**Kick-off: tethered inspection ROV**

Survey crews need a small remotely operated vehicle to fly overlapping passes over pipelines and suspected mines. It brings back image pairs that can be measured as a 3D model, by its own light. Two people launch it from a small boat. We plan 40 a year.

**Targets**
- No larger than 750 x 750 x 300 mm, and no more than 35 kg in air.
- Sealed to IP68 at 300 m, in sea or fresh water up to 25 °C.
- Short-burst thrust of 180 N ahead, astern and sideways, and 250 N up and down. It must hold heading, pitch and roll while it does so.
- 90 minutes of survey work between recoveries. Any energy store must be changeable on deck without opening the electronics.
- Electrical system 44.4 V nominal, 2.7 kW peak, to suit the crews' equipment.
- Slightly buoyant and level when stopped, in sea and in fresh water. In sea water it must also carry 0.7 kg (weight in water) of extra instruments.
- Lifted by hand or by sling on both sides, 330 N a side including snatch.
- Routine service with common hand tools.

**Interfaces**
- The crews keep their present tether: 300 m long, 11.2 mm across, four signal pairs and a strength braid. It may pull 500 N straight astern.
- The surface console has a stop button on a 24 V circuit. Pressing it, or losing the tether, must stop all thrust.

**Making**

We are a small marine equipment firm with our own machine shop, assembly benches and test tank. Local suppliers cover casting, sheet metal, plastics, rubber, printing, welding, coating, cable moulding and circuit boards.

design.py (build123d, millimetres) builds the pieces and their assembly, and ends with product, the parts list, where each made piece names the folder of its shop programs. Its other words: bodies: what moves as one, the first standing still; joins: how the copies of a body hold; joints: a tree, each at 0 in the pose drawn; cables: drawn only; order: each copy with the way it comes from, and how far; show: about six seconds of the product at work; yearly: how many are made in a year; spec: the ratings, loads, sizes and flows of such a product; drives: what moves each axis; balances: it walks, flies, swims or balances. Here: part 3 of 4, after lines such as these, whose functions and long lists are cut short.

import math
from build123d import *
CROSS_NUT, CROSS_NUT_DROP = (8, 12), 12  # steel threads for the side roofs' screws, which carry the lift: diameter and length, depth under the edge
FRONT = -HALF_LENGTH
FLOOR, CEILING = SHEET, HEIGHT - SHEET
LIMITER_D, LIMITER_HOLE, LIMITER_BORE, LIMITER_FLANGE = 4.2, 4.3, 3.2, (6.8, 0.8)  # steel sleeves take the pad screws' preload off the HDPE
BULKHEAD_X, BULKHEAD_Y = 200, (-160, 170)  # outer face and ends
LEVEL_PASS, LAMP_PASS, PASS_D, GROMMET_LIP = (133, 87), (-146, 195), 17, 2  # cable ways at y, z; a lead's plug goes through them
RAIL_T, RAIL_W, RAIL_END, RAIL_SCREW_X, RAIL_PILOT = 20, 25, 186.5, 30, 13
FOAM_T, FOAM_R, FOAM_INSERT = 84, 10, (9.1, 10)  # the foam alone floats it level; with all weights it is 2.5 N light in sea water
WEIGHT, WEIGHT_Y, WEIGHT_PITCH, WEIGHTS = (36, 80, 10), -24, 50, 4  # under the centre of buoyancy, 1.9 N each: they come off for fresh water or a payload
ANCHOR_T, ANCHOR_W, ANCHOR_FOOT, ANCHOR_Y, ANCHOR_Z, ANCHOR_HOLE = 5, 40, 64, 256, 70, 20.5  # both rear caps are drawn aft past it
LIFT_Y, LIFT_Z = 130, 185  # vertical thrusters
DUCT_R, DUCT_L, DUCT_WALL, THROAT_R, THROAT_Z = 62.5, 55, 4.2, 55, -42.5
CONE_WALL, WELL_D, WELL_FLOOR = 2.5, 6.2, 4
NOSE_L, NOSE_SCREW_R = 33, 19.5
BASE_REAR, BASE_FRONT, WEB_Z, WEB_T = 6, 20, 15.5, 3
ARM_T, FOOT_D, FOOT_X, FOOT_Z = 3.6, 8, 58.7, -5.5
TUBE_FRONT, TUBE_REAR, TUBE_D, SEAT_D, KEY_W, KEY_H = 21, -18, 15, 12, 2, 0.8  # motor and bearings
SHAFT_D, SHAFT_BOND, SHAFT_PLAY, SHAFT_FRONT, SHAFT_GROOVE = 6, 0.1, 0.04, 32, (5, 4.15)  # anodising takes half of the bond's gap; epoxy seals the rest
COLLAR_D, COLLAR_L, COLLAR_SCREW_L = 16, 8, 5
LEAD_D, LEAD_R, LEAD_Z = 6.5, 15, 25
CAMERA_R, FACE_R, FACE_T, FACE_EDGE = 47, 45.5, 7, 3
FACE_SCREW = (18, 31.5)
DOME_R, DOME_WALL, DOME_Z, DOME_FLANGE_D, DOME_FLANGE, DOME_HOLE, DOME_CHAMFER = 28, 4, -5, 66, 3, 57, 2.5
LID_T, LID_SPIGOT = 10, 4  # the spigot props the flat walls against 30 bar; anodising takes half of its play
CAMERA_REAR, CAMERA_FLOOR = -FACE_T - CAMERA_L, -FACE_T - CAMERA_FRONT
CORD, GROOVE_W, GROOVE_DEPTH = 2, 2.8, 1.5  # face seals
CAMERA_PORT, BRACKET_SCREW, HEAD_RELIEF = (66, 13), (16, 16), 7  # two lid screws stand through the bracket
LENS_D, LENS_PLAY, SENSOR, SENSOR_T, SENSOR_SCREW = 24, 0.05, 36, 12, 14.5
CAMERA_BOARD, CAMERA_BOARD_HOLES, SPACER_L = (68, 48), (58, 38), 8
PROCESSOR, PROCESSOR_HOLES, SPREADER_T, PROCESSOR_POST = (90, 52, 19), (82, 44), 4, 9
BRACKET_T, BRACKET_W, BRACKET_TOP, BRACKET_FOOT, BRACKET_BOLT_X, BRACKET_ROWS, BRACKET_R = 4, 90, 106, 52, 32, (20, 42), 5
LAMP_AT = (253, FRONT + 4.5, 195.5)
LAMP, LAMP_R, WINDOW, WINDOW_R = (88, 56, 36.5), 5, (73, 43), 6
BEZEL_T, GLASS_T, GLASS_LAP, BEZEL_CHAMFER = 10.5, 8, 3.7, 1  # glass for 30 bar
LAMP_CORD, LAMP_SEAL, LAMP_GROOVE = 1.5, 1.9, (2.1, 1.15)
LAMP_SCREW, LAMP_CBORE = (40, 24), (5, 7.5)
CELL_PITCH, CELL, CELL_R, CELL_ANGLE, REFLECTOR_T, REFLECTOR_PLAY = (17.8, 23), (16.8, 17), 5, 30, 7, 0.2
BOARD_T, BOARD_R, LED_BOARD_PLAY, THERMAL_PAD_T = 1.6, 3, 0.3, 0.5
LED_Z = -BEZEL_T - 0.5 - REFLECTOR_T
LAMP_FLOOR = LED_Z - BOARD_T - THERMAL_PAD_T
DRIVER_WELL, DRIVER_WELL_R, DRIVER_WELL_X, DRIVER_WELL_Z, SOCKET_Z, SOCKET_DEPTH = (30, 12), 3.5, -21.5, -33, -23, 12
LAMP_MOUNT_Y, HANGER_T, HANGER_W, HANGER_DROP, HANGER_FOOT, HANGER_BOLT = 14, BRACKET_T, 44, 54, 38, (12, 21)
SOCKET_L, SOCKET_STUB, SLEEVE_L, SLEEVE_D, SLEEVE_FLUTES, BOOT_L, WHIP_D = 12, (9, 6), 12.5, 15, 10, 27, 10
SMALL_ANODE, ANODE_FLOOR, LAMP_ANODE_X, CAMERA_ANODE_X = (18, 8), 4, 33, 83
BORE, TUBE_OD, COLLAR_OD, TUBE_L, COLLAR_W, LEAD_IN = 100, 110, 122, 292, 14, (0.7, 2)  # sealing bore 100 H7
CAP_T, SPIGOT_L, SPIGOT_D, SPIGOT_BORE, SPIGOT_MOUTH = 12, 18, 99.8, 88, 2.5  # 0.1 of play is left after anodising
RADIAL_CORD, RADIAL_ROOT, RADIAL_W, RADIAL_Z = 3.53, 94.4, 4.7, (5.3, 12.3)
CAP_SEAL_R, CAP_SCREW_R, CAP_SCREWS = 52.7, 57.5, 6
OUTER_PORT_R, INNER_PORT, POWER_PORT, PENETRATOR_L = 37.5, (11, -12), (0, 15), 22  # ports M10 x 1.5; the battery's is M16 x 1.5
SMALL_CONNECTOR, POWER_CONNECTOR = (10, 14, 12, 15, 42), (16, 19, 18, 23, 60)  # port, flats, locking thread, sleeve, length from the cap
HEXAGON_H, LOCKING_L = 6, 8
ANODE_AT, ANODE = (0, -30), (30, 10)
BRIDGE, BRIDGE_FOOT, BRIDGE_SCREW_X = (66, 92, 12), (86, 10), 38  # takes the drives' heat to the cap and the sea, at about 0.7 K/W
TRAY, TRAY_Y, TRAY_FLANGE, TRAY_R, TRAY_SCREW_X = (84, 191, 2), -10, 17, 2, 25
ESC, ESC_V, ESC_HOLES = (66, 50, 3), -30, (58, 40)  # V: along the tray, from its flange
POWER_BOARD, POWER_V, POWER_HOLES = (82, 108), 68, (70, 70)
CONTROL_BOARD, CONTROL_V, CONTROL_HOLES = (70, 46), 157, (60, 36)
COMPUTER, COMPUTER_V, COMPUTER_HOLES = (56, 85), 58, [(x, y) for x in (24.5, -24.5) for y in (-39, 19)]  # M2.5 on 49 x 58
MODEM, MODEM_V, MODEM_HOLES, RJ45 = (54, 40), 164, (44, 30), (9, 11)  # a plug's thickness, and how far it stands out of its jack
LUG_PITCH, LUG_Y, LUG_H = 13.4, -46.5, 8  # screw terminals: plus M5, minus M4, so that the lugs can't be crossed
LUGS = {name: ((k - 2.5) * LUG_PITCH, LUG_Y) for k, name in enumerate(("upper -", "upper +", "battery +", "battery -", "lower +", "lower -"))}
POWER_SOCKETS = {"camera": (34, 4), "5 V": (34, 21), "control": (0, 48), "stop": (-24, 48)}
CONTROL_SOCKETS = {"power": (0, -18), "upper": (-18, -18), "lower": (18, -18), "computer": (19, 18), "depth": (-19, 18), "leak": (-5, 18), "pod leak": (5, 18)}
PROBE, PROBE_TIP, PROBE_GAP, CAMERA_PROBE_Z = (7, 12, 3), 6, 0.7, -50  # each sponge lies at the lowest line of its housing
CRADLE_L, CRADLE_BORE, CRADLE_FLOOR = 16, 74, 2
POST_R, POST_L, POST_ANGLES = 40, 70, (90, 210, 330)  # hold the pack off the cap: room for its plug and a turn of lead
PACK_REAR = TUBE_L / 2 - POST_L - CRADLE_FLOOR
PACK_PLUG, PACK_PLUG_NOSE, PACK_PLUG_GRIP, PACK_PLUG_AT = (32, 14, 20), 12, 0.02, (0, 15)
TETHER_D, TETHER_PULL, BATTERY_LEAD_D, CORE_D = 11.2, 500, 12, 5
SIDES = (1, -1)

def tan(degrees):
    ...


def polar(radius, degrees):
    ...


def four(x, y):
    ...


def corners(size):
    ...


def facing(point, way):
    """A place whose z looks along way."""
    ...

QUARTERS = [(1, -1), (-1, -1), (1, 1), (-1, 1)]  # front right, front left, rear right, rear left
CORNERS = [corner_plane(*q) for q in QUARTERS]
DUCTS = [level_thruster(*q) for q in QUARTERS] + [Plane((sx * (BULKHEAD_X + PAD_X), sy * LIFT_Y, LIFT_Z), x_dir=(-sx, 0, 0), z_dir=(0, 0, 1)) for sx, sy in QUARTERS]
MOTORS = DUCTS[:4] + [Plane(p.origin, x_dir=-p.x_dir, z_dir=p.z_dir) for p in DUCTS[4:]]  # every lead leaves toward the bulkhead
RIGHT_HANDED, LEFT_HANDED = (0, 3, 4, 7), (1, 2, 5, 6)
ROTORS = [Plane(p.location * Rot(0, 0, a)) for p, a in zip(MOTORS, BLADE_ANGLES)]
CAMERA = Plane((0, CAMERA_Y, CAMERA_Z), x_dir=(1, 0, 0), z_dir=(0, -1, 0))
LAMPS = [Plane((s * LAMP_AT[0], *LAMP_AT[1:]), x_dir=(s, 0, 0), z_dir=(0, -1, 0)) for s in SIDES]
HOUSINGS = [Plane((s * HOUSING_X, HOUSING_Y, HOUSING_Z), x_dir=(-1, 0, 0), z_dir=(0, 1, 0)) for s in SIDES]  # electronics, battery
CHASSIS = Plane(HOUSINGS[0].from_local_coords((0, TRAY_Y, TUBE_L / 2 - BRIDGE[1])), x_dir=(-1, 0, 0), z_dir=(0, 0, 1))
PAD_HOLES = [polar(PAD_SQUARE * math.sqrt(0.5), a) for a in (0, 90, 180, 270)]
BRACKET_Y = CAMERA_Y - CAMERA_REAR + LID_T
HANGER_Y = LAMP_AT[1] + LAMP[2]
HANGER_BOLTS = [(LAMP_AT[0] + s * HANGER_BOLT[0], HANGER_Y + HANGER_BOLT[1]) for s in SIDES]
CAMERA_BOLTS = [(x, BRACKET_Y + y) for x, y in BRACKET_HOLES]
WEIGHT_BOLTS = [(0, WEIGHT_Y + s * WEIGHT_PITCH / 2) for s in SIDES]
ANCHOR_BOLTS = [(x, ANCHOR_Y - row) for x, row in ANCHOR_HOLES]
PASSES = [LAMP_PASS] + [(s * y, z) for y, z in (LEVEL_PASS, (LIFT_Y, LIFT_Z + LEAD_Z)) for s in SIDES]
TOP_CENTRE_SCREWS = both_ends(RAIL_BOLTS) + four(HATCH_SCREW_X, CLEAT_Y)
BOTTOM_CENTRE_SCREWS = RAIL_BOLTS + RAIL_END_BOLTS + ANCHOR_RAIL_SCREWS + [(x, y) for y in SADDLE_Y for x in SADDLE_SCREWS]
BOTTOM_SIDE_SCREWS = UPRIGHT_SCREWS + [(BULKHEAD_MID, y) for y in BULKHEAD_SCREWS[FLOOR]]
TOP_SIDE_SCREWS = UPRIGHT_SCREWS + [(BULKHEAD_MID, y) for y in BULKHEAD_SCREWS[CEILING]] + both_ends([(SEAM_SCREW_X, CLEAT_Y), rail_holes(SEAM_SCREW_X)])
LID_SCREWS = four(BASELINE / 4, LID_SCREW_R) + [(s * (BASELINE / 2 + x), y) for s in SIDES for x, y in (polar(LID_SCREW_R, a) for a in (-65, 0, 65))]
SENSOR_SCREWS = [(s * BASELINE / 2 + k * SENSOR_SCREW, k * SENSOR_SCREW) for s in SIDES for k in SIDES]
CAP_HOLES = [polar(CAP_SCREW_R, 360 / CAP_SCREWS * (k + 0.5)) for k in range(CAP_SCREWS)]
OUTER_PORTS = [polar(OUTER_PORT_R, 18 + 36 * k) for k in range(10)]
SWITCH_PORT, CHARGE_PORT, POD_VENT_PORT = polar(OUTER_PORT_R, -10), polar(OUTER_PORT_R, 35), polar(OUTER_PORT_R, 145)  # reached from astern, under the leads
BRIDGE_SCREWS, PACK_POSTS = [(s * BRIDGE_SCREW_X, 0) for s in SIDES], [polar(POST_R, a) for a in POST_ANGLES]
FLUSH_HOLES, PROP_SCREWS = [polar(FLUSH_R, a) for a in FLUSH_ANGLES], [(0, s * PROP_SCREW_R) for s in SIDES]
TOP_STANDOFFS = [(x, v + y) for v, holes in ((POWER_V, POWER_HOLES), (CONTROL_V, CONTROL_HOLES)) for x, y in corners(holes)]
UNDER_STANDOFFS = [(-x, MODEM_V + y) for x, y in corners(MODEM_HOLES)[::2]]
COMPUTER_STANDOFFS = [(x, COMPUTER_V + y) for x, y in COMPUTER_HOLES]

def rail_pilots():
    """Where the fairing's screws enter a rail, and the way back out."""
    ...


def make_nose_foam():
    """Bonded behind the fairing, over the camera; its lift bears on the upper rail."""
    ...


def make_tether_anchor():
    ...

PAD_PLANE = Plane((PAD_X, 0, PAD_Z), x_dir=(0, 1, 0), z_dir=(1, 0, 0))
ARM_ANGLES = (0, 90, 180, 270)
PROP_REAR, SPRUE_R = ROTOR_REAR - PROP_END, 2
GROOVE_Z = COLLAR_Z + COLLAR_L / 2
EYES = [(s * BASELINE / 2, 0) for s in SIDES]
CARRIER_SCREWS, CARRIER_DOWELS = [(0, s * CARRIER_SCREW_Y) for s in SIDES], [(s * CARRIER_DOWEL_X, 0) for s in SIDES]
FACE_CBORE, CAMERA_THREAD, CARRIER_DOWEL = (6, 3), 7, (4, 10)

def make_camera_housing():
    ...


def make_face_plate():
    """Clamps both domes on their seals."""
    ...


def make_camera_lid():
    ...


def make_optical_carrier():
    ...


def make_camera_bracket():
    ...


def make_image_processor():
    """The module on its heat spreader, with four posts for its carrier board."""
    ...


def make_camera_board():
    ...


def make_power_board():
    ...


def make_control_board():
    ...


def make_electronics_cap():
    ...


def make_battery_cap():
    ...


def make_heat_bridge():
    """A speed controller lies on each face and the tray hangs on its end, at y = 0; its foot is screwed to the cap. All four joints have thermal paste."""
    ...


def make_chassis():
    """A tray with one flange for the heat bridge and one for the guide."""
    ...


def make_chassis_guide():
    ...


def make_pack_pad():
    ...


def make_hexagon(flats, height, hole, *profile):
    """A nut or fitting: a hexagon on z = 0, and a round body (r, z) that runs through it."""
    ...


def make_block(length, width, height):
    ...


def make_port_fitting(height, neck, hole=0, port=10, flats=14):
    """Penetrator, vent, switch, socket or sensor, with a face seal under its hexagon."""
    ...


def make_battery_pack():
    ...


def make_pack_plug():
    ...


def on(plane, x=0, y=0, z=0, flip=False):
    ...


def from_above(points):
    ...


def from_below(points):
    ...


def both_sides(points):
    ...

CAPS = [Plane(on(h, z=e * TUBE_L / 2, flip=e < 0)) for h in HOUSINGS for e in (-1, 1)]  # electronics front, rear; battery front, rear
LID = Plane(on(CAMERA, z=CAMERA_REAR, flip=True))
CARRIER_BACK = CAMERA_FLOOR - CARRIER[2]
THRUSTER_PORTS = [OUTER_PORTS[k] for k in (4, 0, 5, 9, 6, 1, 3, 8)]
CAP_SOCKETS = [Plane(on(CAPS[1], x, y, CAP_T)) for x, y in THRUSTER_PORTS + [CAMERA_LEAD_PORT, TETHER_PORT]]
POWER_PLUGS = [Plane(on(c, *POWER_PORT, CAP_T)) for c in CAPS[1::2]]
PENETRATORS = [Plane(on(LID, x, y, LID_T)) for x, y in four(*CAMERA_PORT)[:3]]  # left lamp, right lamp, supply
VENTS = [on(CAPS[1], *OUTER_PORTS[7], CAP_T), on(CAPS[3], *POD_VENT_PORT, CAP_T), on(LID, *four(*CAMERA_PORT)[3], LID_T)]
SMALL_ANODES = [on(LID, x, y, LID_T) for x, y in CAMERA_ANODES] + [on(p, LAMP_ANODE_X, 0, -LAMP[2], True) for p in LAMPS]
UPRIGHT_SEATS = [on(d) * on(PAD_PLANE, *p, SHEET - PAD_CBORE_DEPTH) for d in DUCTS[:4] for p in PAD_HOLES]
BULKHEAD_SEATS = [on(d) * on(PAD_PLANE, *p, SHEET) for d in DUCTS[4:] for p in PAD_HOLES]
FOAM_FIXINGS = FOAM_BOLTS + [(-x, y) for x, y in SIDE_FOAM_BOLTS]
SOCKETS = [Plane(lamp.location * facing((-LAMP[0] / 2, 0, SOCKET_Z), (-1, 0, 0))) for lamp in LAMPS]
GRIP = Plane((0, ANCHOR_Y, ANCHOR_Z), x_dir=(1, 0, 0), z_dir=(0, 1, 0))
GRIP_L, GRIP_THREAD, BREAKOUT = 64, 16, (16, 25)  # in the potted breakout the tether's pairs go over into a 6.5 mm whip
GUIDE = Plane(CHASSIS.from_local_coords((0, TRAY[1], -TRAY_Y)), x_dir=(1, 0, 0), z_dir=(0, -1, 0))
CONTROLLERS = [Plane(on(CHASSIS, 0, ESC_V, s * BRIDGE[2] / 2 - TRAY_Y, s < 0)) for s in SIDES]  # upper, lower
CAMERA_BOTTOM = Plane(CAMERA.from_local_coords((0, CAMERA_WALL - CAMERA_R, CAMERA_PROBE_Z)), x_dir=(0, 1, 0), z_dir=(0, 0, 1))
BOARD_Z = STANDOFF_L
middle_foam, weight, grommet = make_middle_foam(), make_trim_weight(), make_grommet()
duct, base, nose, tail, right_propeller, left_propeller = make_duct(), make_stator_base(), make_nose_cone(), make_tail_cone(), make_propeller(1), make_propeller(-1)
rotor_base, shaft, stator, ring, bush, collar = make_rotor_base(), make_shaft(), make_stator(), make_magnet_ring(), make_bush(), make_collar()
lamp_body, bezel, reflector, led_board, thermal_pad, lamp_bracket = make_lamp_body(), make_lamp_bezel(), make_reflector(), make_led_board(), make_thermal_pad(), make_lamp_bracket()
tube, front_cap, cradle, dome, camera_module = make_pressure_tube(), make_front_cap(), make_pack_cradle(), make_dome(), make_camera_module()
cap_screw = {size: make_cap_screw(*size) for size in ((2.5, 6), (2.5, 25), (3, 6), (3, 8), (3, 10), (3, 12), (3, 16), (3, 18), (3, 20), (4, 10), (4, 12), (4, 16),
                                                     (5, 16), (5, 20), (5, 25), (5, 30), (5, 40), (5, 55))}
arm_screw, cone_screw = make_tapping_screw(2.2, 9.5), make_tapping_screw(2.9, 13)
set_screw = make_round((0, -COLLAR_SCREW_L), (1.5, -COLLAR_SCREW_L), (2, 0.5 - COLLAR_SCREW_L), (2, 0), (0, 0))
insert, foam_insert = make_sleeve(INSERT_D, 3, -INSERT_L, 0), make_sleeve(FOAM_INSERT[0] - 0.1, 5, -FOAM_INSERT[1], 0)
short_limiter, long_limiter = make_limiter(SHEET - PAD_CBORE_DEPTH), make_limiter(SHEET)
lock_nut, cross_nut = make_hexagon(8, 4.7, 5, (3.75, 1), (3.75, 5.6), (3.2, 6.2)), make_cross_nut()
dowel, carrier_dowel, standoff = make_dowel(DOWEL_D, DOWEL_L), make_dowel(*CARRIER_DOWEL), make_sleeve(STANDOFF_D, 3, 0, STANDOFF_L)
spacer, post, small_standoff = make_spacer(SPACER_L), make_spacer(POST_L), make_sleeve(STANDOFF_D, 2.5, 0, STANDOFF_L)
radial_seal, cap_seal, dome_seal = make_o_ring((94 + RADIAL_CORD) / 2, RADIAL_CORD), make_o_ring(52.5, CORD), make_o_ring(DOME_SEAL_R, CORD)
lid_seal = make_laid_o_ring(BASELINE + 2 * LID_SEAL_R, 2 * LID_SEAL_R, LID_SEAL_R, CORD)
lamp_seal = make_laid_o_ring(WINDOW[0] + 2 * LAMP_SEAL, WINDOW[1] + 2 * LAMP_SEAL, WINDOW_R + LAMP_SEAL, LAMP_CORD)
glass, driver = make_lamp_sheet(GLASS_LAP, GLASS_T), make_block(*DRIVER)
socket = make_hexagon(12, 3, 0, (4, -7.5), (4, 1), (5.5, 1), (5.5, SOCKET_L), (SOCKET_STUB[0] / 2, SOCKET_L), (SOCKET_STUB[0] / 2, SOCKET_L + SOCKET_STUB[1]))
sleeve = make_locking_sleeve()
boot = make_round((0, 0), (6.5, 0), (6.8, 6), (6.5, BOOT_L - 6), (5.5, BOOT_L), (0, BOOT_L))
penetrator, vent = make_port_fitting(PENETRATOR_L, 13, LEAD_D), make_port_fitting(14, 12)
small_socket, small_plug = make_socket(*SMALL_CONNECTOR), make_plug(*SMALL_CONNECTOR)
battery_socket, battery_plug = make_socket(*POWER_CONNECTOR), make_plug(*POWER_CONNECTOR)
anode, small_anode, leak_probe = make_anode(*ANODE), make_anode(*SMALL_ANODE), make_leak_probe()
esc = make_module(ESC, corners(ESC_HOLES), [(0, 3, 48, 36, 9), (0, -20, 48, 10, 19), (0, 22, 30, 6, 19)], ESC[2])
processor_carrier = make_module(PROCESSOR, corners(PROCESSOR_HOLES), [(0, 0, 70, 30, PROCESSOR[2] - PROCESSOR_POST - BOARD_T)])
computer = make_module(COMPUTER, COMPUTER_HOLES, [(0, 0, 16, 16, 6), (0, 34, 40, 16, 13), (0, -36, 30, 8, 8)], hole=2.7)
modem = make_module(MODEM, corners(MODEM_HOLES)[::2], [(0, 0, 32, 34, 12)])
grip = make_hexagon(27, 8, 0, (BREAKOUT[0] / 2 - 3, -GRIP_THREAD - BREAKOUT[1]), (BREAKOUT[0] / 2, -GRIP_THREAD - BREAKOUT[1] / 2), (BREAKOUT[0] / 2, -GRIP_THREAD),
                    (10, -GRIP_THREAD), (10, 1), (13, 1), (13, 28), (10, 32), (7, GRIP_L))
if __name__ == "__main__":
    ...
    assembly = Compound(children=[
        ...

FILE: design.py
        Pos(0, 0, CEILING - RAIL_T) * make_nose_foam(),  # Nose foam-1
        *[Pos(x, y, CEILING) * foam_insert for x, y in FOAM_FIXINGS],  # Foam insert
        *[p * cap_screw[5, 16] for p in from_above(FOAM_FIXINGS)],  # Foam screw
        *[Pos(0, WEIGHT_Y, FLOOR + k * WEIGHT[2]) * weight for k in range(WEIGHTS)],  # Trim weight
        *[p * cap_screw[5, 55] for p in from_below(WEIGHT_BOLTS)],  # Weight bolt
        *[Pos(x, y, FLOOR + WEIGHTS * WEIGHT[2]) * lock_nut for x, y in WEIGHT_BOLTS],  # Weight nut
        Pos(0, ANCHOR_Y, FLOOR + RAIL_T) * Rot(0, 0, 180) * make_tether_anchor(),  # Tether anchor-1
        *[p * cap_screw[5, 40] for p in from_below(ANCHOR_BOLTS)],  # Anchor bolt
        *[Pos(x, y, FLOOR + RAIL_T + ANCHOR_T) * lock_nut for x, y in ANCHOR_BOLTS],  # Anchor nut
        on(GRIP) * grip,  # Tether grip-1
        on(GRIP, z=-ANCHOR_T, flip=True) * make_hexagon(27, 6, 20),  # Grip nut-1

        *[on(d) * duct for d in DUCTS],  # Duct
        *[on(d) * on(PAD_PLANE, *p) * insert for d in DUCTS for p in PAD_HOLES],  # Pad insert
        *[p * short_limiter for p in UPRIGHT_SEATS],  # Upright limiter
        *[p * Pos(0, 0, LIMITER_FLANGE[1]) * cap_screw[3, 12] for p in UPRIGHT_SEATS],  # Upright pad screw
        *[p * long_limiter for p in BULKHEAD_SEATS],  # Bulkhead limiter
        *[p * Pos(0, 0, LIMITER_FLANGE[1]) * cap_screw[3, 18] for p in BULKHEAD_SEATS],  # Bulkhead pad screw
        *[on(m) * base for m in MOTORS],  # Stator base
        *[on(d) * facing((*polar(DUCT_R - 0.05, a), FOOT_Z), (*polar(1, a), 0)) * arm_screw for d in DUCTS for a in ARM_ANGLES],  # Arm screw
        *[on(m, z=z, flip=z < 0) * bush for m in MOTORS for z in (TUBE_FRONT, TUBE_REAR)],  # Bush
        *[on(m) * stator for m in MOTORS],  # Stator
        *[on(m, z=BASE_FRONT) * nose for m in MOTORS],  # Nose cone
        *[on(m, 0, s * NOSE_SCREW_R, BASE_FRONT + WELL_FLOOR) * cone_screw for m in MOTORS for s in SIDES],  # Nose screw
        *[on(r) * rotor_base for r in ROTORS],  # Rotor base
        *[on(r) * ring for r in ROTORS],  # Magnet ring
        *[on(r) * shaft for r in ROTORS],  # Shaft
        *[on(m, z=GROOVE_Z) * collar for m in MOTORS],  # Shaft collar
        *[on(m) * facing((SHAFT_GROOVE[0] / 2 + COLLAR_SCREW_L, 0, GROOVE_Z), (1, 0, 0)) * set_screw for m in MOTORS],  # Collar screw
        *[on(ROTORS[k]) * right_propeller for k in RIGHT_HANDED],  # Right propeller
        *[on(ROTORS[k]) * left_propeller for k in LEFT_HANDED],  # Left propeller
        *[on(r, z=PROP_REAR, flip=True) * tail for r in ROTORS],  # Tail cone
        *[on(r, x, y, PROP_REAR - WELL_FLOOR, True) * cap_screw[3, 12] for r in ROTORS for x, y in PROP_SCREWS],  # Propeller screw

        on(CAMERA) * make_camera_housing(),  # Camera housing-1
        on(CAMERA) * make_face_plate(),  # Face plate-1
        *[on(CAMERA, x, y, -FACE_CBORE[1]) * cap_screw[3, 10] for x, y in four(*FACE_SCREW)],  # Face screw
        *[on(CAMERA, x, y) * dome for x, y in EYES],  # Dome
        *[on(CAMERA, x, y, -FACE_T - DOME_FLANGE - GROOVE_DEPTH / 2) * dome_seal for x, y in EYES],  # Dome seal
        on(CAMERA, z=CAMERA_FLOOR) * make_optical_carrier(),  # Optical carrier-1
        *[on(CAMERA, x, y, CAMERA_FLOOR - CARRIER_DOWEL[1] / 2) * carrier_dowel for x, y in CARRIER_DOWELS],  # Carrier dowel
        *[on(CAMERA, x, y, CARRIER_BACK, True) * cap_screw[4, 12] for x, y in CARRIER_SCREWS],  # Carrier screw
        *[on(CAMERA, x, y, CARRIER_BACK) * camera_module for x, y in EYES],  # Camera module
        *[on(CAMERA, x, y, CARRIER_BACK - SENSOR_T, True) * cap_screw[3, 16] for x, y in SENSOR_SCREWS],  # Module screw
        *[on(CAMERA, x, y, CARRIER_BACK, True) * spacer for x, y in corners(CAMERA_BOARD_HOLES)],  # Board spacer
        on(CAMERA, z=CARRIER_BACK - SPACER_L, flip=True) * make_camera_board(),  # Camera board-1
        *[on(CAMERA, x, y, CARRIER_BACK - SPACER_L - BOARD_T, True) * cap_screw[3, 6] for x, y in corners(CAMERA_BOARD_HOLES)],  # Camera board screw
        on(CAMERA_BOTTOM) * make_block(PROBE[1], PROBE[0], PROBE[2]),  # Camera probe-1
        on(LID) * make_camera_lid(),  # Camera lid-1
        on(LID, z=-GROOVE_DEPTH / 2) * lid_seal,  # Lid seal-1
        *[on(LID, x, y, LID_T) * cap_screw[3, 18] for x, y in LID_SCREWS],  # Lid screw
        on(LID, z=-LID_SPIGOT, flip=True) * make_image_processor(),  # Image processor-1
        on(LID, z=-LID_SPIGOT - PROCESSOR_POST, flip=True) * processor_carrier,  # Processor carrier-1
        *[on(LID, x, y, -LID_SPIGOT - PROCESSOR_POST - BOARD_T, True) * cap_screw[3, 16] for x, y in corners(PROCESSOR_HOLES)],  # Processor screw
        Pos(0, BRACKET_Y, FLOOR) * make_camera_bracket(),  # Camera bracket-1
        *[on(LID, x, y, LID_T + BRACKET_T) * cap_screw[4, 10] for x, y in four(*BRACKET_SCREW)],  # Camera screw
        *[p * cap_screw[5, 20] for p in from_below(CAMERA_BOLTS)],  # Camera bolt
        *[Pos(x, y, FLOOR + BRACKET_T) * lock_nut for x, y in CAMERA_BOLTS],  # Camera nut

        *[on(p) * lamp_body for p in LAMPS],  # Lamp body
        *[on(p) * bezel for p in LAMPS],  # Lamp bezel
        *[on(p, x, y, LAMP_CBORE[1] - LAMP[2], True) * cap_screw[2.5, 25] for p in LAMPS for x, y in four(*LAMP_SCREW)],  # Bezel screw
        *[on(p, z=-BEZEL_T) * glass for p in LAMPS],  # Lamp window
        *[on(p, z=-BEZEL_T - LAMP_GROOVE[1] / 2) * lamp_seal for p in LAMPS],  # Lamp seal
        *[on(p, z=LED_Z) * reflector for p in LAMPS],  # Reflector
        *[on(p, z=LED_Z + REFLECTOR_T - FACE_CBORE[1]) * cap_screw[3, 12] for p in LAMPS],  # Reflector screw
        *[on(p, z=LED_Z - BOARD_T) * led_board for p in LAMPS],  # LED board
        *[on(p, z=LAMP_FLOOR) * thermal_pad for p in LAMPS],  # Thermal pad
        *[on(p, DRIVER_WELL_X + 2, 0, DRIVER_WELL_Z) * driver for p in LAMPS],  # LED driver
        *[on(p) * socket for p in SOCKETS],  # Lamp socket
        *[on(p, z=SOCKET_L) * sleeve for p in SOCKETS],  # Locking sleeve
        *[on(p, z=SOCKET_L + SLEEVE_L) * boot for p in SOCKETS],  # Plug boot
        *[Pos(s * LAMP_AT[0], HANGER_Y, CEILING) * Rot(0, 180, 0) * lamp_bracket for s in SIDES],  # Lamp bracket
        *[on(p, 0, s * LAMP_MOUNT_Y, -LAMP[2] - HANGER_T, True) * cap_screw[4, 10] for p in LAMPS for s in SIDES],  # Lamp screw
        *[p * cap_screw[5, 20] for p in from_above(both_sides(HANGER_BOLTS))],  # Lamp bolt
        *[facing((x, y, CEILING - HANGER_T), (0, 0, -1)) * lock_nut for x, y in both_sides(HANGER_BOLTS)],  # Lamp nut

        *[on(h) * tube for h in HOUSINGS],  # Pressure tube
        *[on(c) * front_cap for c in CAPS[::2]],  # Front cap
        on(CAPS[1]) * make_electronics_cap(),  # Electronics cap-1
        on(CAPS[3]) * make_battery_cap(),  # Battery cap-1
        *[on(c, z=-z) * radial_seal for c in CAPS for z in RADIAL_Z],  # Radial seal
        *[on(c, z=GROOVE_DEPTH / 2) * cap_seal for c in CAPS],  # Face seal
        *[on(c, x, y, CAP_T) * cap_screw[3, 20] for c in CAPS for x, y in CAP_HOLES],  # Cap screw
        *[on(c, *ANODE_AT, CAP_T) * anode for c in CAPS[::2]],  # Anode
        *[p * small_anode for p in SMALL_ANODES],  # Small anode
        *[p * Pos(0, 0, ANODE_FLOOR) * cap_screw[4, 10] for p in [on(c, *ANODE_AT, CAP_T) for c in CAPS[::2]] + SMALL_ANODES],  # Anode screw
        *[on(p) * penetrator for p in PENETRATORS],  # Penetrator
        *[on(p) * small_socket for p in CAP_SOCKETS[:8]],  # Thruster socket
        *[on(p) * small_plug for p in CAP_SOCKETS[:8]],  # Thruster plug
        on(CAP_SOCKETS[8]) * small_socket,  # Camera socket-1
        on(CAP_SOCKETS[8]) * small_plug,  # Camera plug-1
        on(CAP_SOCKETS[9]) * small_socket,  # Tether socket-1
        on(CAP_SOCKETS[9]) * small_plug,  # Tether plug-1
        *[on(p) * battery_socket for p in POWER_PLUGS],  # Battery socket
        *[on(p) * battery_plug for p in POWER_PLUGS],  # Battery plug
        *[p * vent for p in VENTS],  # Vent plug
        on(CAPS[1], *OUTER_PORTS[2], CAP_T) * make_port_fitting(9, 11),  # Depth sensor-1
        *[on(c) * leak_probe for c in CAPS[1::2]],  # Leak probe
        on(CAPS[3], *SWITCH_PORT, CAP_T) * make_port_fitting(20, 13),  # Main switch-1
        on(CAPS[3], *CHARGE_PORT, CAP_T) * make_port_fitting(26, 13.5),  # Charging socket-1
        on(HOUSINGS[1], z=PACK_REAR) * make_battery_pack(),  # Battery pack-1
        on(HOUSINGS[1], *PACK_PLUG_AT, PACK_REAR) * make_pack_plug(),  # Pack plug-1
        on(CAPS[2], z=-SPIGOT_L - CRADLE_FLOOR, flip=True) * make_pack_pad(),  # Pack pad-1
        *[on(c, z=-z, flip=True) * cradle for c, z in zip(CAPS[2:], (SPIGOT_L, POST_L))],  # Pack cradle
        *[on(CAPS[3], x, y, 0, True) * post for x, y in PACK_POSTS],  # Pack post
        on(CHASSIS, z=-TRAY_Y) * make_heat_bridge(),  # Heat bridge-1
        *[on(CAPS[1], x, y, -BRIDGE_FOOT[1], True) * cap_screw[4, 16] for x, y in BRIDGE_SCREWS],  # Bridge screw

        on(CHASSIS) * make_chassis(),  # Chassis-1
        *[on(CAPS[1], s * TRAY_SCREW_X, 0, -BRIDGE[1] - TRAY[2], True) * cap_screw[3, 8] for s in SIDES],  # Chassis screw
        on(GUIDE) * make_chassis_guide(),  # Chassis guide-1
        *[on(GUIDE, s * TRAY_SCREW_X, 0, -TRAY[2], True) * cap_screw[3, 8] for s in SIDES],  # Guide screw
        *[on(CHASSIS, x, y, TRAY[2], True) * small_standoff for x, y in COMPUTER_STANDOFFS],  # Computer standoff
        *[on(CHASSIS, x, y) * standoff for x, y in TOP_STANDOFFS],  # Standoff
        *[on(CHASSIS, x, y, TRAY[2], True) * standoff for x, y in UNDER_STANDOFFS],  # Standoff
        *[on(p) * esc for p in CONTROLLERS],  # Speed controller
        *[on(p, x, y, ESC[2]) * cap_screw[3, 8] for p in CONTROLLERS for x, y in corners(ESC_HOLES)],  # Controller bolt
        on(CHASSIS, 0, POWER_V, BOARD_Z) * make_power_board(),  # Power board-1
        on(CHASSIS, 0, CONTROL_V, BOARD_Z) * make_control_board(),  # Control board-1
        on(CHASSIS, 0, COMPUTER_V, TRAY[2] - BOARD_Z, True) * computer,  # Computer-1
        on(CHASSIS, 0, MODEM_V, TRAY[2] - BOARD_Z, True) * modem,  # Tether modem-1
        *[on(CHASSIS, x, y, BOARD_Z + BOARD_T) * cap_screw[3, 6] for x, y in TOP_STANDOFFS],  # Board screw
        *[on(CHASSIS, x, y, TRAY[2] - BOARD_Z - BOARD_T, True) * cap_screw[3, 6] for x, y in UNDER_STANDOFFS],  # Board screw
        *[on(CHASSIS, x, y, TRAY[2] - BOARD_Z - BOARD_T, True) * cap_screw[2.5, 6] for x, y in COMPUTER_STANDOFFS],  # Computer screw
    ])


# ================================================================ product
YELLOW, BLACK, ANODISED, STEEL = "#f0c419 plastic", "#1d1e20 plastic", "black anodised", "stainless steel 316"
ALUMINIUM, BENDING_ALUMINIUM = "aluminium 6061-T6", "aluminium 5052-H32"
MADE = [
    ("HDPE", YELLOW, ["Bottom centre plate", "Bottom side plate", "Top centre plate", "Top side plate", "Upright"]),
    ("HDPE", BLACK, ["Bulkhead", "Saddle", "Saddle clamp", "Cleat", "Rail", "Anchor rail"]),
    ("ABS", "#2e2f30 plastic", ["Fairing", "Fairing wing"]),
    ("rubber EPDM", "black rubber", ["Saddle liner"]),
    ("foam", "#2a2b2d plastic", ["Middle foam", "Rear foam", "Front foam", "Side foam", "Nose foam", "Pack pad"]),
    (STEEL, STEEL, ["Trim weight", "Tether anchor", "Shaft"]),
    ("PC", BLACK, ["Duct", "Stator base", "Nose cone", "Tail cone"]),
    ("PC", YELLOW, ["Right propeller", "Left propeller"]),
    (ALUMINIUM, ANODISED, ["Rotor base", "Camera housing", "Face plate", "Camera lid", "Optical carrier", "Lamp body", "Lamp bezel",
                           "Pressure tube", "Front cap", "Electronics cap", "Battery cap"]),
    (ALUMINIUM, "polished aluminium", ["Reflector"]),
    (ALUMINIUM, "aluminium", ["Heat bridge"]),
    (BENDING_ALUMINIUM, ANODISED, ["Camera bracket", "Lamp bracket"]),
    (BENDING_ALUMINIUM, "aluminium", ["Chassis"]),
    ("acetal (POM)", "white plastic", ["Pack cradle", "Chassis guide"]),
    ("FR4", "green plastic", ["Power board", "Control board", "Camera board"]),
    ("FR4", "white plastic", ["LED board"]),
]
STANDARD = {  # A4 stainless; screws in metal threads have a nylon locking patch, as liquid lockers craze polycarbonate
    "ISO4762 M5x16": ["Foam screw"], "ISO4762 M5x20": ["Camera bolt", "Lamp bolt"], "ISO4762 M5x25": ["Bottom screw", "Top screw"],
    "ISO4762 M5x30": ["Saddle screw", "Cleat screw"], "ISO4762 M5x40": ["Anchor bolt", "Clamp screw"],
    "ISO4762 M5x55": ["Weight bolt"],  # threaded to the head
    "ISO4762 M4x10": ["Camera screw", "Lamp screw", "Anode screw"], "ISO4762 M4x12": ["Carrier screw"], "ISO4762 M4x16": ["Bridge screw"],
    "ISO4762 M3x6": ["Board screw", "Camera board screw"], "ISO4762 M3x8": ["Chassis screw", "Guide screw", "Controller bolt"], "ISO4762 M3x10": ["Face screw"],
    "ISO4762 M3x12": ["Upright pad screw", "Propeller screw", "Reflector screw"], "ISO4762 M3x16": ["Module screw", "Processor screw"],
    "ISO4762 M3x18": ["Bulkhead pad screw", "Lid screw"], "ISO4762 M3x20": ["Cap screw"], "ISO4762 M2.5x6": ["Computer screw"], "ISO4762 M2.5x25": ["Bezel screw"],
    "ISO4026 M4x5": ["Collar screw"], "TAPPING 2.9x13": ["Nose screw"], "ISO7040 M5": ["Weight nut", "Anchor nut", "Camera nut", "Lamp nut"],
    "ISO2338 4x10": ["Carrier dowel"], "STANDOFF M3x8": ["Standoff"], "STANDOFF M2.5x8": ["Computer standoff"],
}


def unit(name, material, finish, grams, *threads):
    """A bought piece; each thread is (male, diameter, pitch, from, to)."""
    listed = [dict(zip(("male", "d", "pitch", "from", "to"), thread)) for thread in threads]
    return {"bought": name, "material": material, "finish": finish, "grams": grams, **({"threads": listed} if listed else {})}


def spacer_unit(length, grams):
    return unit(f"hexagon spacer M3 x {length}, male-female", "brass C360", "nickel", grams, (True, 3, 0.5, (0, 0, 0), (0, 0, -5)), (False, 3, 0.5, (0, 0, length), (0, 0, length - 7)))


def connector_units(name, rating, size, grams):
    """A bulkhead socket, and the plug that is moulded on its lead."""
    port, _, thread, *_ = size
    locking = (thread, 1, (0, 0, HEXAGON_H + 1), (0, 0, HEXAGON_H + LOCKING_L))
    return {f"{name} socket": unit(f"underwater bulkhead socket M{port} x 1.5 with O-ring, keyed, {rating}", ALUMINIUM, ANODISED, grams, (True, port, 1.5, *PORT_THREAD[3:]), (True, *locking)),
            f"{name} plug": unit(f"moulded underwater plug with locking sleeve, keyed, {rating}", "acetal (POM)", "black plastic", grams, (False, *locking))}


PORT_THREAD = (True, 10, 1.5, (0, 0, 0), (0, 0, -CAP_T))
LAMP_PLUG = "moulded underwater plug with locking sleeve, keyed, 3 poles 60 V 2 A"
GROOVED_PIN = unit("half-grooved pin ISO 8745 5 x 20, A4", STEEL, STEEL, 3)  # its ridges, which bite in the HDPE, are left undrawn
MOTOR_KIT = "frameless outer-rotor brushless motor kit 3718, 9 slots 12 poles, 44 V 330 W, epoxy coated for flooded running"
PIECES = {
    **{name: {"folder": name.lower().replace(" ", "_"), "material": material, "finish": finish} for material, finish, names in MADE for name in names},
    **{name: {"bought": size, "material": STEEL, "finish": STEEL} for size, names in STANDARD.items() for name in names},
    "Fairing screw": {"bought": "TAPPING 2.9x13", "material": STEEL, "finish": "blackened steel"},
    "Arm screw": {"bought": "TAPPING 2.2x9.5", "material": STEEL, "finish": "blackened steel"},
    "Pad insert": {"bought": "INSERT M3x5", "material": STEEL, "finish": STEEL},
    "Upright dowel": GROOVED_PIN,
    "Rail dowel": GROOVED_PIN,
    "Cross nut": unit("cross nut M5, 8 x 12, with a slot to turn it by, A4", STEEL, STEEL, 3.8, (False, 5, 0.8, (0, CROSS_NUT[0] / 2, 0), (0, -CROSS_NUT[0] / 2, 0))),
    "Upright limiter": unit("flanged compression limiter for M3, 6.7 long, A4", STEEL, STEEL, 0.5),
    "Bulkhead limiter": unit("flanged compression limiter for M3, 12.7 long, A4", STEEL, STEEL, 0.8),
    "Lead grommet": unit("split grommet for a 6.5 mm lead, 17 mm hole, 12.7 mm wall", "rubber EPDM", "black rubber", 4),
    "Foam insert": unit("bond-in threaded bush M5 x 10, grooved, A4", STEEL, STEEL, 3.3, (False, 5, 0.8, (0, 0, 0), (0, 0, -FOAM_INSERT[1]))),
    "Radial seal": {"bought": "ORING 94x3.53", "material": "rubber NBR"},
    "Face seal": {"bought": "ORING 103x2", "material": "rubber NBR"},
    "Dome seal": {"bought": "ORING 55x2", "material": "rubber NBR"},
    "Lid seal": unit("O-ring 145 x 2 NBR", "rubber NBR", "black rubber", 2),
    "Lamp seal": unit("O-ring 73 x 1.5 silicone", "silicone", "black rubber", 0.5),
    "Stator": unit(MOTOR_KIT, "copper", "copper", 105),
    "Magnet ring": unit(MOTOR_KIT, "mild steel S235", "black paint", 88),
    "Bush": unit("flanged plain bearing 6 x 8 x 9 for running under water, flange 16 x 2 with four water grooves", "PPS-GF40", "dark grey plastic", 0.8),  # a fibre-filled PPS bearing grade
    "Shaft collar": unit("set collar 6 x 16 x 8, A4", STEEL, STEEL, 10, (False, 4, 0.7, (COLLAR_D / 2, 0, 0), (SHAFT_D / 2, 0, 0))),
    "Dome": unit("dome port, BK7 glass, 56 mm, flange 66 x 3 ground to 0.05 under", "glass", "clear", 58),
    "Camera module": unit("global-shutter camera module with wide-angle lens, 5 V 2 W", ALUMINIUM, "blackened steel", 55),
    "Image processor": unit("embedded image processor module with heat spreader, 12 V 15 W", ALUMINIUM, "dark grey paint", 80),
    "Processor carrier": unit("carrier board for the image processor, gigabit Ethernet and two camera inputs, 12 V", "FR4", "blue plastic", 40),
    "Board spacer": spacer_unit(SPACER_L, 1.6),
    "Pack post": spacer_unit(POST_L, 15),
    "Lamp window": unit("toughened glass 80 x 50 x 8, thickness ground to 0.05 under", "glass", "clear", 80),
    "Thermal pad": unit("thermal pad 0.5 mm, 6 W/mK", "silicone", "grey rubber", 3),
    "LED driver": unit("step-down LED driver module, 30 to 56 V in, 700 mA, dimming and thermal fold-back", "PBT-GF30", "black plastic", 4),
    "Lamp socket": unit("underwater bulkhead socket M8 x 1 with O-ring, keyed, 3 poles 60 V 2 A", STEEL, STEEL, 14, (True, 8, 1, (0, 0, 0), (0, 0, -7.5)),
                        (True, SOCKET_STUB[0], 0.75, (0, 0, SOCKET_L), (0, 0, SOCKET_L + SOCKET_STUB[1]))),
    "Locking sleeve": unit(LAMP_PLUG, STEEL, STEEL, 8, (False, SOCKET_STUB[0], 0.75, (0, 0, 0), (0, 0, SOCKET_STUB[1] + 1))),
    "Plug boot": unit(LAMP_PLUG, "TPU", "black rubber", 5),
    **connector_units("Thruster", "3 poles 60 V 15 A", SMALL_CONNECTOR, 8),
    **connector_units("Camera", "10 poles 60 V 3 A, for gigabit Ethernet", SMALL_CONNECTOR, 8),
    **connector_units("Tether", "8 poles 60 V 3 A", SMALL_CONNECTOR, 8),
    **connector_units("Battery", "2 poles 60 V 80 A and 2 signal poles", POWER_CONNECTOR, 30),
    "Penetrator": unit("compression cable penetrator M10 x 1.5 for 6.5 mm cable, with O-ring, 300 m", ALUMINIUM, "#a02020 paint", 8, PORT_THREAD),
    "Vent plug": unit("vent plug with pressure relief valve and vacuum test port, M10 x 1.5 with O-ring", ALUMINIUM, "#2050a0 paint", 8, PORT_THREAD),
    "Depth sensor": unit("pressure and temperature sensor 30 bar, 3.3 V, M10 x 1.5 with O-ring", STEEL, STEEL, 18, PORT_THREAD),
    "Leak probe": unit("leak sensor probe, two electrodes under a sponge, on a pliant self-adhesive strip, 3.3 V", "FR4", "yellow plastic", 0.8),
    "Camera probe": unit("leak sensor probe, two electrodes under a sponge, self-adhesive, 3.3 V", "FR4", "yellow plastic", 0.5),
    "Main switch": unit("sealed rotary switch 60 V 5 A, M10 x 1.5 with O-ring", ALUMINIUM, ANODISED, 12, PORT_THREAD),
    "Charging socket": unit("sealed charging socket 60 V 6 A with screwed blanking cap, M10 x 1.5 with O-ring", STEEL, STEEL, 22, PORT_THREAD),
    "Anode": unit("zinc disc anode 30 x 10", "zinc", "zinc", 40),
    "Small anode": unit("zinc disc anode 18 x 8", "zinc", "zinc", 9),
    "Battery pack": unit("lithium-ion pack 12S4P, 44.4 V 12 Ah 80 A, with protection board, blocked charging input, fuse and thermistor", "PVC", "#2b5fb0 plastic", 2500),
    "Pack plug": unit("keyed battery plug, 2 poles 60 V 90 A with anti-spark contact, 4 poles 8 A", "PA6", "yellow plastic", 18),
    "Speed controller": unit("four-channel sensorless brushless speed controller, 52 V, 4 x 15 A, opto-isolated inputs, on aluminium base", ALUMINIUM, "dark grey paint", 70),
    "Computer": unit("single-board computer, 5 V 7 W", "FR4", "green plastic", 48),
    "Tether modem": unit("tether modem with gigabit Ethernet switch, 5 V 3 W", "FR4", "blue plastic", 30),
    "Tether grip": unit("tether termination M20 x 1.5 with braid grip, potted breakout and bend relief, 3 kN", STEEL, "black rubber", 120, (True, 20, 1.5, (0, 0, 0), (0, 0, -GRIP_THREAD))),
    "Grip nut": unit("lock nut M20 x 1.5, A4", STEEL, STEEL, 15, (False, 20, 1.5, (0, 0, 0), (0, 0, 6))),
}
X, Y, Z = Vector(1, 0, 0), Vector(0, 1, 0), Vector(0, 0, 1)
THRUSTERS = [f"{place} {kind}" for kind in ("propeller", "lift propeller") for place in ("front right", "front left", "rear right", "rear left")]


def some(name, batch=0, each=1):
    """The copies of a piece in one of its batches."""
    return [f"{name}-{batch * each + k + 1}" for k in range(each)]


def span(name, start, count):
    return [f"{name}-{start + k + 1}" for k in range(count)]


def put(copies, way=None, travel=0):
    return {"put": copies, **({"from": [round(v, 4) for v in way], "travel": travel} if way else {})}


def group(name, *steps):
    return {"group": name, "steps": list(steps)}


def propeller(k):
    return some("Right propeller", RIGHT_HANDED.index(k)) if k in RIGHT_HANDED else some("Left propeller", LEFT_HANDED.index(k))


def rotor_copies(k):
    return [c for name in ("Rotor base", "Magnet ring", "Shaft", "Shaft collar", "Collar screw", "Tail cone") for c in some(name, k)] + propeller(k) + some("Propeller screw", k, 2)


def thruster_steps(k):
    nose, bushes = DUCTS[k].z_dir, some("Bush", k, 2)
    return [
        group(f"rotor {k + 1}", put(some("Rotor base", k)), put(some("Shaft", k), -nose, 65), put(some("Magnet ring", k), nose, 65)),
        group(f"duct {k + 1}", put(some("Duct", k)), put(some("Pad insert", k, 4), DUCTS[k].x_dir, 10)),
        group(f"thruster {k + 1}", put(some("Stator base", k)), put(bushes[:1], nose, 12), put(some("Stator", k), -nose, 50), put(bushes[1:], -nose, 12),
              put([f"@rotor {k + 1}"], -nose, 55), put(some("Shaft collar", k), nose, 12), put(some("Collar screw", k), MOTORS[k].x_dir, 30),
              put(some("Nose cone", k), nose, 15), put(some("Nose screw", k, 2), nose, 45), put([f"@duct {k + 1}"], -nose, 40),
              *[put([screw], DUCTS[k].from_local_coords(polar(1, a)) - DUCTS[k].origin, 14) for screw, a in zip(some("Arm screw", k, 4), ARM_ANGLES)],
              put(propeller(k), -nose, 65), put(some("Tail cone", k), -nose, 30), put(some("Propeller screw", k, 2), -nose, 60)),
    ]


def top_screws(k):
    return span("Top screw", len(TOP_CENTRE_SCREWS) + k * len(TOP_SIDE_SCREWS), len(TOP_SIDE_SCREWS))


def lamp_steps(k):
    extra = ([put(["@rear rail"], -Z, 20), put(top_screws(0)[-1:], Z, 35)],  # the rear rail comes in with the right roof
             [put(["@foam 5"], -Z, 80), put(some("Foam screw", 4, 2), Z, 25)])[k]
    return [
        group(f"lamp {k + 1}", put(some("Lamp body", k)), put(some("Lamp socket", k), SOCKETS[k].z_dir, 12),
              *[put(some(name, k), -Y, 28) for name in ("LED driver", "Thermal pad", "LED board", "Reflector", "Reflector screw", "Lamp seal", "Lamp window", "Lamp bezel")],
              put(some("Bezel screw", k, 4), Y, 36), put(some("Small anode", k + 2), Y, 10), put(some("Anode screw", k + 4), Y, 20),
              put(some("Lamp bracket", k), Y, 10), put(some("Lamp screw", k, 2), Y, 50)),
        group(f"roof {k + 1}", put(some("Top side plate", k)), put([f"@lamp {k + 1}"], -Z, 20), put(some("Lamp bolt", k, 2), Z, 30), put(some("Lamp nut", k, 2), -Z, 60), *extra),
    ]


def cap_steps(k, cap, *fittings):
    inward = -CAPS[k].z_dir
    seals = some("Radial seal", k, 2)
    return group(f"cap {k + 1}", put([cap]), put(some("Face seal", k), inward, 25), put(seals[:1], inward, 25), put(seals[1:], inward, 25), *fittings)


def close(k, travel=25):
    return [put([f"@cap {k + 1}"], CAPS[k].z_dir, travel), put(some("Cap screw", k, CAP_SCREWS), CAPS[k].z_dir, 45)]


def mount(k, travel, plate, way):
    return put([f"@thruster {k + 1}"], Z, travel), put(some(f"{plate} limiter", k % 4, 4), way, 20), put(some(f"{plate} pad screw", k % 4, 4), way, 25)


def side_steps(k):
    ends, out = (k, k + 2), X * SIDES[k]
    screws = span("Bottom screw", len(BOTTOM_CENTRE_SCREWS) + k * len(BOTTOM_SIDE_SCREWS), len(BOTTOM_SIDE_SCREWS))
    return [
        *[group(f"upright {i + 1}", put(some("Upright", i)), put([DOWELS[i][0]], -Z, 15), put([DOWELS[i][1]], Z, 15),
                put(some("Cross nut", i, 2), CORNERS[i].z_dir, 15)) for i in ends],
        group(f"side {k + 1}", put(some("Bottom side plate", k)), put(some("Bulkhead", k), Z, 20), put(BULKHEAD_NUTS[k], -out, 15), *[put([f"@upright {i + 1}"], Z, 20) for i in ends], put(screws, -Z, 35),
              put(some("Cleat", k, 2), -out, 20), put(some("Cleat screw", k, 2), out, 35),
              *[step for i in ends for step in mount(i, 230, "Upright", CORNERS[i].z_dir)], *[step for i in ends for step in mount(i + 4, 150, "Bulkhead", -out)],
              put(some("Lead grommet", k, len(PASSES))[1:], -out, 20)),  # split, and put round each lead after its plug has passed
    ]


DOWELS = [[f"Upright dowel-{n + level}" for level in (0, 4)] for n in (2, 4, 1, 3)]  # lower and upper, for each upright
BULKHEAD_NUTS = [span("Cross nut", 8 + 3 * k, 3) for k in range(2)]  # the first eight are the uprights'
RAIL_PIN_COPIES = [span("Rail dowel", start, count) for start, count in ((0, 2), (2, 3), (5, 2))]  # of each rail
FOAMS = some("Middle foam", 0, 2) + ["Rear foam-1", "Front foam-1", "Side foam-1"]
FOAM_INSERTS = [[f"Foam insert-{n}" for n in pair] for pair in ((1, 4), (2, 3), (5, 6), (7, 8), (9, 10))]
SCREW_WAYS = [Vector(way) for _, way in rail_pilots()[:-2]]  # of the screws that both rows have
ORDER = [
    *[step for k in range(8) for step in thruster_steps(k)],
    *[group(name, put(some("Rail", k)), put(RAIL_PIN_COPIES[k], way, 15)) for k, (name, way) in enumerate((("lower rail", -Z), ("upper rail", Z), ("rear rail", Z)))],
    *[group(f"foam {k + 1}", put([foam]), put(FOAM_INSERTS[k], Z, 15)) for k, foam in enumerate(FOAMS)],
    group("fairing", put(["@upper rail"]), put(["Fairing-1"], -Y, 30), *[put(some("Fairing screw", 2 * k), SCREW_WAYS[k], 20) for k in (0, 1, 2, 4)],
          *[step for k in range(2) for step in (put(some("Fairing wing", k), SCREW_WAYS[2 * k + 3], 30), put(some("Fairing screw", 4 * k + 6), SCREW_WAYS[2 * k + 3], 20))],
          put(["Nose foam-1"], Y, 120)),
    *[step for k in range(2) for step in lamp_steps(k) + side_steps(k)],
    group("optics", put(["Optical carrier-1"]), put(some("Camera module", 0, 2), Y, 30), put(some("Module screw", 0, 4), Y, 20), put(some("Board spacer", 0, 4), Y, 20)),
    group("lid", put(["Camera lid-1"]), put(["Image processor-1"], -Y, 10), put(["Processor carrier-1"], -Y, 10), put(some("Processor screw", 0, 4), -Y, 30),
          put(some("Penetrator", 0, 3) + ["Vent plug-3"], Y, 20), put(some("Small anode", 0, 2), Y, 25), put(some("Anode screw", 1, 2), Y, 25)),
    group("camera", put(["Camera housing-1"]), put(some("Dome seal", 0, 2), -Y, 10), put(some("Dome", 0, 2), -Y, 10), put(["Face plate-1"], -Y, 35), put(some("Face screw", 0, 4), -Y, 20),
          put(some("Carrier dowel", 0, 2), Y, 70), put(["Camera probe-1"], Y, 45), put(["@optics"], Y, 80), put(some("Carrier screw", 0, 2), Y, 65), put(["Camera board-1"], Y, 50),
          put(some("Camera board screw", 0, 4), Y, 50), put(["Lid seal-1"], Y, 10), put(["@lid"], Y, 25), put(some("Lid screw", 0, len(LID_SCREWS)), Y, 25),
          put(["Camera bracket-1"], Y, 25), put(some("Camera screw", 0, 4), Y, 55)),
    group("chassis", put(["Chassis-1"]), put(span("Standoff", 0, len(TOP_STANDOFFS)), -Z, 12),
          put(span("Standoff", len(TOP_STANDOFFS), len(UNDER_STANDOFFS)) + some("Computer standoff", 0, 4), Z, 12)),
    *[cap_steps(k, f"Front cap-{k // 2 + 1}", put(some("Anode", k // 2), -Y, 10), put(some("Anode screw", k // 2), -Y, 20)) for k in (0, 2)],
    cap_steps(1, "Electronics cap-1", put(["Battery socket-1"], Y, 20), put(["Camera socket-1", "Tether socket-1"], Y, 20),
              put(some("Thruster socket", 0, 8) + ["Vent plug-1", "Depth sensor-1"], Y, 20), put(["Leak probe-1"], -Y, 25),
              put(["Heat bridge-1"], -Y, 25), put(some("Bridge screw", 0, 2), -Y, 20), put(["@chassis"], -Y, 10), put(some("Chassis screw", 0, 2), -Y, 12),
              put(["Chassis guide-1"], -Y, 10), put(some("Guide screw", 0, 2), Y, 12),
              put(["Speed controller-1", "Power board-1", "Control board-1"], Z, 50), put(some("Controller bolt", 0, 4) + span("Board screw", 0, len(TOP_STANDOFFS)), Z, 40),
              put(["Speed controller-2", "Computer-1", "Tether modem-1"], -Z, 50),
              put(some("Controller bolt", 1, 4) + span("Board screw", len(TOP_STANDOFFS), len(UNDER_STANDOFFS)) + some("Computer screw", 0, 4), -Z, 40)),
    cap_steps(3, "Battery cap-1", put(["Battery socket-2", "Vent plug-2", "Main switch-1", "Charging socket-1"], Y, 20), put(["Leak probe-2"], -Y, 25), put(some("Pack post", 0, 3), -Y, 25)),
    # Both housings are wired on the bench, closed and tried under vacuum; all that joins them later is plugged
    group("electronics housing", put(["Pressure tube-1"]), *close(0), *close(1, TUBE_L + 5), *[{"put": [liner], "in_place": "wound"} for liner in some("Saddle liner", 0, 2)]),
    group("battery pod", put(["Pressure tube-2"]), *close(2), *[put([copy], Y, TUBE_L) for copy in ("Pack cradle-1", "Pack pad-1", "Battery pack-1")],
          put(["Pack cradle-2", "Pack plug-1"], Y, 95), *close(3, POST_L + 5), *[{"put": [liner], "in_place": "wound"} for liner in some("Saddle liner", 1, 2)]),
    group("hatch", put(["Top centre plate-1"]), *[put([f"@foam {k + 1}"], -Z, 95) for k in range(4)], put(some("Foam screw", 0, 8), Z, 25)),
    put(["Bottom centre plate-1"]),
    put(some("Saddle", 0, 2) + ["Anchor rail-1"], Z, 20), put(["@lower rail"], Z, 20), put(span("Bottom screw", 0, len(BOTTOM_CENTRE_SCREWS)), -Z, 35),
    put(["Tether anchor-1"], Z, 20), put(some("Anchor bolt", 0, 4), -Z, 50), put(some("Anchor nut", 0, 4), Z, 70), put(["Tether grip-1"], Y, 50), put(["Grip nut-1"], -Y, 45),
    *[put(some("Trim weight", k), Z, 80) for k in range(WEIGHTS)], put(some("Weight bolt", 0, 2), -Z, 60), put(some("Weight nut", 0, 2), Z, 60),
    put(["@camera"], Z, 100), put(some("Camera bolt", 0, 4), -Z, 30), put(some("Camera nut", 0, 4), Z, 120),
    put(["@electronics housing"], Z, 120), put(["@battery pod"], Z, 130), put(some("Saddle clamp", 0, 2), Z, 70), put(some("Clamp screw", 0, 6), Z, 100),
    *[step for k, s in enumerate(SIDES) for step in (put([f"@side {k + 1}"], X * s, 30), put(some("Saddle screw", k, 2), X * s, 160), put(some("Lead grommet", k * len(PASSES)), -X * s, 20))],
    put(["Camera plug-1", "Tether plug-1"], Y, 12), put(some("Thruster plug", 0, 8), Y, 12), put(some("Battery plug", 0, 2), Y, 12),
    put(["@fairing"], -Y, 130), *[put(some("Fairing screw", 2 * k + 1), way, 20) for k, way in enumerate(SCREW_WAYS)], put(span("Fairing screw", 2 * len(SCREW_WAYS), 2), -Y, 20),
    put(["@roof 1"], Z, 80), put(top_screws(0)[:-1], Z, 35), put(["@roof 2"], Z, 80), put(top_screws(1), Z, 35),
    *[put(some("Locking sleeve", k) + some("Plug boot", k), SOCKETS[k].z_dir, 10) for k in range(2)],
    put(["@hatch"], Z, 110), put(span("Top screw", 0, len(TOP_CENTRE_SCREWS)), Z, 35),  # eight screws open the way to the weights, the plugs and the camera
]  # Unplugged and with its six screws out, each rear cap is levered off at its notches and drawn aft; the tray or the pack follows, and the tubes stay clamped
JOINS = [
    *[[dowel, f"Upright-{k + 1}", "press"] for k in range(4) for dowel in DOWELS[k]],
    *[[nut, f"Upright-{k + 1}", "press"] for k in range(4) for nut in some("Cross nut", k, 2)],
    *[[nut, f"Bulkhead-{k + 1}", "press"] for k in range(2) for nut in BULKHEAD_NUTS[k]],
    *[[dowel, f"Rail-{k + 1}", "press"] for k in range(3) for dowel in RAIL_PIN_COPIES[k]],
    *[[insert, foam, "glue"] for foam, inserts in zip(FOAMS, FOAM_INSERTS) for insert in inserts],
    ["Nose foam-1", "Fairing-1", "glue"],
    *[[insert, f"Duct-{k + 1}", "press"] for k in range(8) for insert in some("Pad insert", k, 4)],  # knurled, and melted in
    *[[bush, f"Stator base-{k + 1}", "press"] for k in range(8) for bush in some("Bush", k, 2)],
    *[[f"{a}-{k + 1}", f"{b}-{k + 1}", "glue"] for k in range(8) for a, b in (("Stator", "Stator base"), ("Shaft", "Rotor base"), ("Magnet ring", "Rotor base"))],
    *[[liner, f"Pressure tube-{k + 1}", "glue"] for k in range(2) for liner in some("Saddle liner", k, 2)],
    *[[dowel, "Camera housing-1", "press"] for dowel in some("Carrier dowel", 0, 2)],
    ["Leak probe-1", "Electronics cap-1", "glue"], ["Leak probe-2", "Battery cap-1", "glue"], ["Camera probe-1", "Camera housing-1", "glue"],
    ["Pack plug-1", "Battery pack-1", "press"],
    *[[f"LED driver-{k}", f"Lamp body-{k}", "glue"] for k in (1, 2)],
    *[[standoff, "Chassis-1", "press"] for standoff in some("Standoff", 0, len(TOP_STANDOFFS + UNDER_STANDOFFS)) + some("Computer standoff", 0, 4)],  # self-clinching
]


def lead(diameter, finish, points, radius=None):
    """A cable from the first point to the last, bent round the points between."""
    points, radius = [Vector(p) for p in points], radius or 3.2 * diameter
    ways = [(b - a).normalized() for a, b in zip(points, points[1:])]
    stations = [(points[0], ways[0])]
    for corner, before, after in zip(points[1:], ways, ways[1:]):
        half = before.get_angle(after) / 2
        middle = corner + (after - before).normalized() * radius * (math.hypot(1, tan(half)) - 1)
        stations += [(corner - before * radius * tan(half), before), (middle, (before + after).normalized()), (corner + after * radius * tan(half), after)]
    stations.append((points[-1], ways[-1]))
    stations = [s for s, previous in zip(stations, [None] + stations) if not previous or (s[0] - previous[0]).length > 1]
    return {"d": diameter, "finish": finish, "through": [["frame", [round(v, 1) for v in p], [round(v, 3) for v in way]] for p, way in stations]}


def into(plug, turn, length=SMALL_CONNECTOR[4]):
    """The last two points of a lead that turns into a plug or penetrator, turn mm behind it."""
    return [plug.from_local_coords((0, 0, length + turn)), plug.from_local_coords((0, 0, length))]


TURN, OVERPASS = 22, 153  # the left thrusters' leads cross above the battery cap, and leave it free
LEAD_LANES = [(164, 97, TURN), (164, 97, 38), (164, 87, TURN), (164, 87, 46), (156, 128, 40), (156, 128, TURN), (164, 118, TURN), (164, OVERPASS, 30)]  # x, z, turn behind the plug


def thruster_lead(k):
    (sx, sy), motor, (lane, level, turn) = QUARTERS[k % 4], MOTORS[k], LEAD_LANES[k]
    x, end = sx * lane, into(CAP_SOCKETS[k], turn)
    way = [motor.from_local_coords((-LEAD_R - LEAD_D / 2, 0, LEAD_Z))]
    if k < 4:  # over the lip, along the duct and through the bulkhead
        y, z = sy * LEVEL_PASS[0], LEVEL_PASS[1]
        way += [motor.from_local_coords((-DUCT_R - 8, 0, LEAD_Z)), motor.from_local_coords((-DUCT_R - 8, 0, -20)), (sx * (BULKHEAD_X + 26), y, z), (x, y, z)]
        way += [(x, 0, level)] if sy < 0 else []
    else:
        way += [(x, sy * LIFT_Y, LIFT_Z + LEAD_Z), (x, sy * LIFT_Y, level)]
    if sx > 0:
        way += [(x, end[0].Y, level)]
    else:
        rise = (x, end[0].Y, level) if k < 4 else (x, LIFT_Y + 30, level)
        way += ([rise] if level != OVERPASS else []) + [(x, end[0].Y, OVERPASS), (end[0].X, end[0].Y, OVERPASS)]
    return lead(LEAD_D, "black rubber", way + end)


def lamp_leads(k):
    s, plug = SIDES[k], SOCKETS[k].from_local_coords((0, 0, SOCKET_L + SLEEVE_L + BOOT_L))
    loop = [(126, FRONT + 27.5, 195.5), (126, FRONT + 87, 219), (181, FRONT + 87, 219)] if s > 0 else [(-126, FRONT + 27.5, 195.5), (-121, FRONT + 84, 168), (-180, FRONT + 92, 180)]
    splice = Vector(loop[-1]) + (Vector(loop[-1]) - Vector(loop[-2])).normalized() * 17
    end = into(PENETRATORS[1 - k], TURN, PENETRATOR_L)
    inside = [(s * 224, splice.Y + 3, splice.Z + 6 * (s < 0)), (s * 224, *LAMP_PASS), (s * 156, *LAMP_PASS), (s * 156, end[0].Y, 138), (end[0].X, end[0].Y, 138)]
    return [lead(WHIP_D, "#efe9c4 rubber", [plug, *loop]), lead(WHIP_D + 2, "black rubber", [loop[-1], splice]), lead(LEAD_D, "black rubber", [splice, *inside, *end])]


def service_leads():
    """Tether, camera and battery, each to its plug in the electronics cap."""
    tether, camera, lid = into(CAP_SOCKETS[9], TURN), into(CAP_SOCKETS[8], 31), into(PENETRATORS[2], TURN, PENETRATOR_L)
    breakout, over = GRIP.from_local_coords((0, 0, -GRIP_THREAD - BREAKOUT[1])), OVERPASS - 6
    electronics, pod = [into(plug, 2 * TURN, POWER_CONNECTOR[4]) for plug in POWER_PLUGS]
    return [
        lead(LEAD_D, "yellow rubber", [breakout, breakout - Y * TURN, (0, breakout.Y - TURN, over), (tether[0].X, breakout.Y - TURN, over), (tether[0].X, tether[0].Y, over), *tether]),
        lead(LEAD_D, "black rubber", [*lid[::-1], (178, lid[0].Y, 104), (178, camera[0].Y, 104), *camera]),
        lead(BATTERY_LEAD_D, "black rubber", [*pod[::-1], *electronics]),
    ]


def within(place, *points):
    return [place.from_local_coords(point) for point in points]


def wires(place, *rows):
    return [lead(d, f"{colour} rubber", within(place, *points)) for d, colour, *points in rows]


def port(at, x=0, v=0, z=0):
    """Where a port of the electronics cap opens inside, seen from the chassis."""
    return Vector(at[0] + x, v - BRIDGE[1], at[1] - TRAY_Y + z)


def plugged(board, name, height):
    """From a socket of the power or control board straight up to height, seen from the chassis."""
    sockets, v = {"power": (POWER_SOCKETS, POWER_V), "control": (CONTROL_SOCKETS, CONTROL_V)}[board]
    x, y = sockets[name]
    return [(x, v + y, z) for z in (BOARD_Z + BOARD_T, height)]


def lug(name):
    return LUGS[name][0], POWER_V + LUGS[name][1], BOARD_Z + BOARD_T + LUG_H


def motor_cores(k):
    (x, y), outer = THRUSTER_PORTS[k], abs(THRUSTER_PORTS[k][0]) > 30
    start, end = port((x, y)), Vector(math.copysign(20 if outer else 12, x), ESC_V - ESC[1] / 2, math.copysign(17 if outer else 22, y) - TRAY_Y)
    return lead(4, "blue rubber", within(CHASSIS, start, start + Y * 6, end - Y * 6, end))
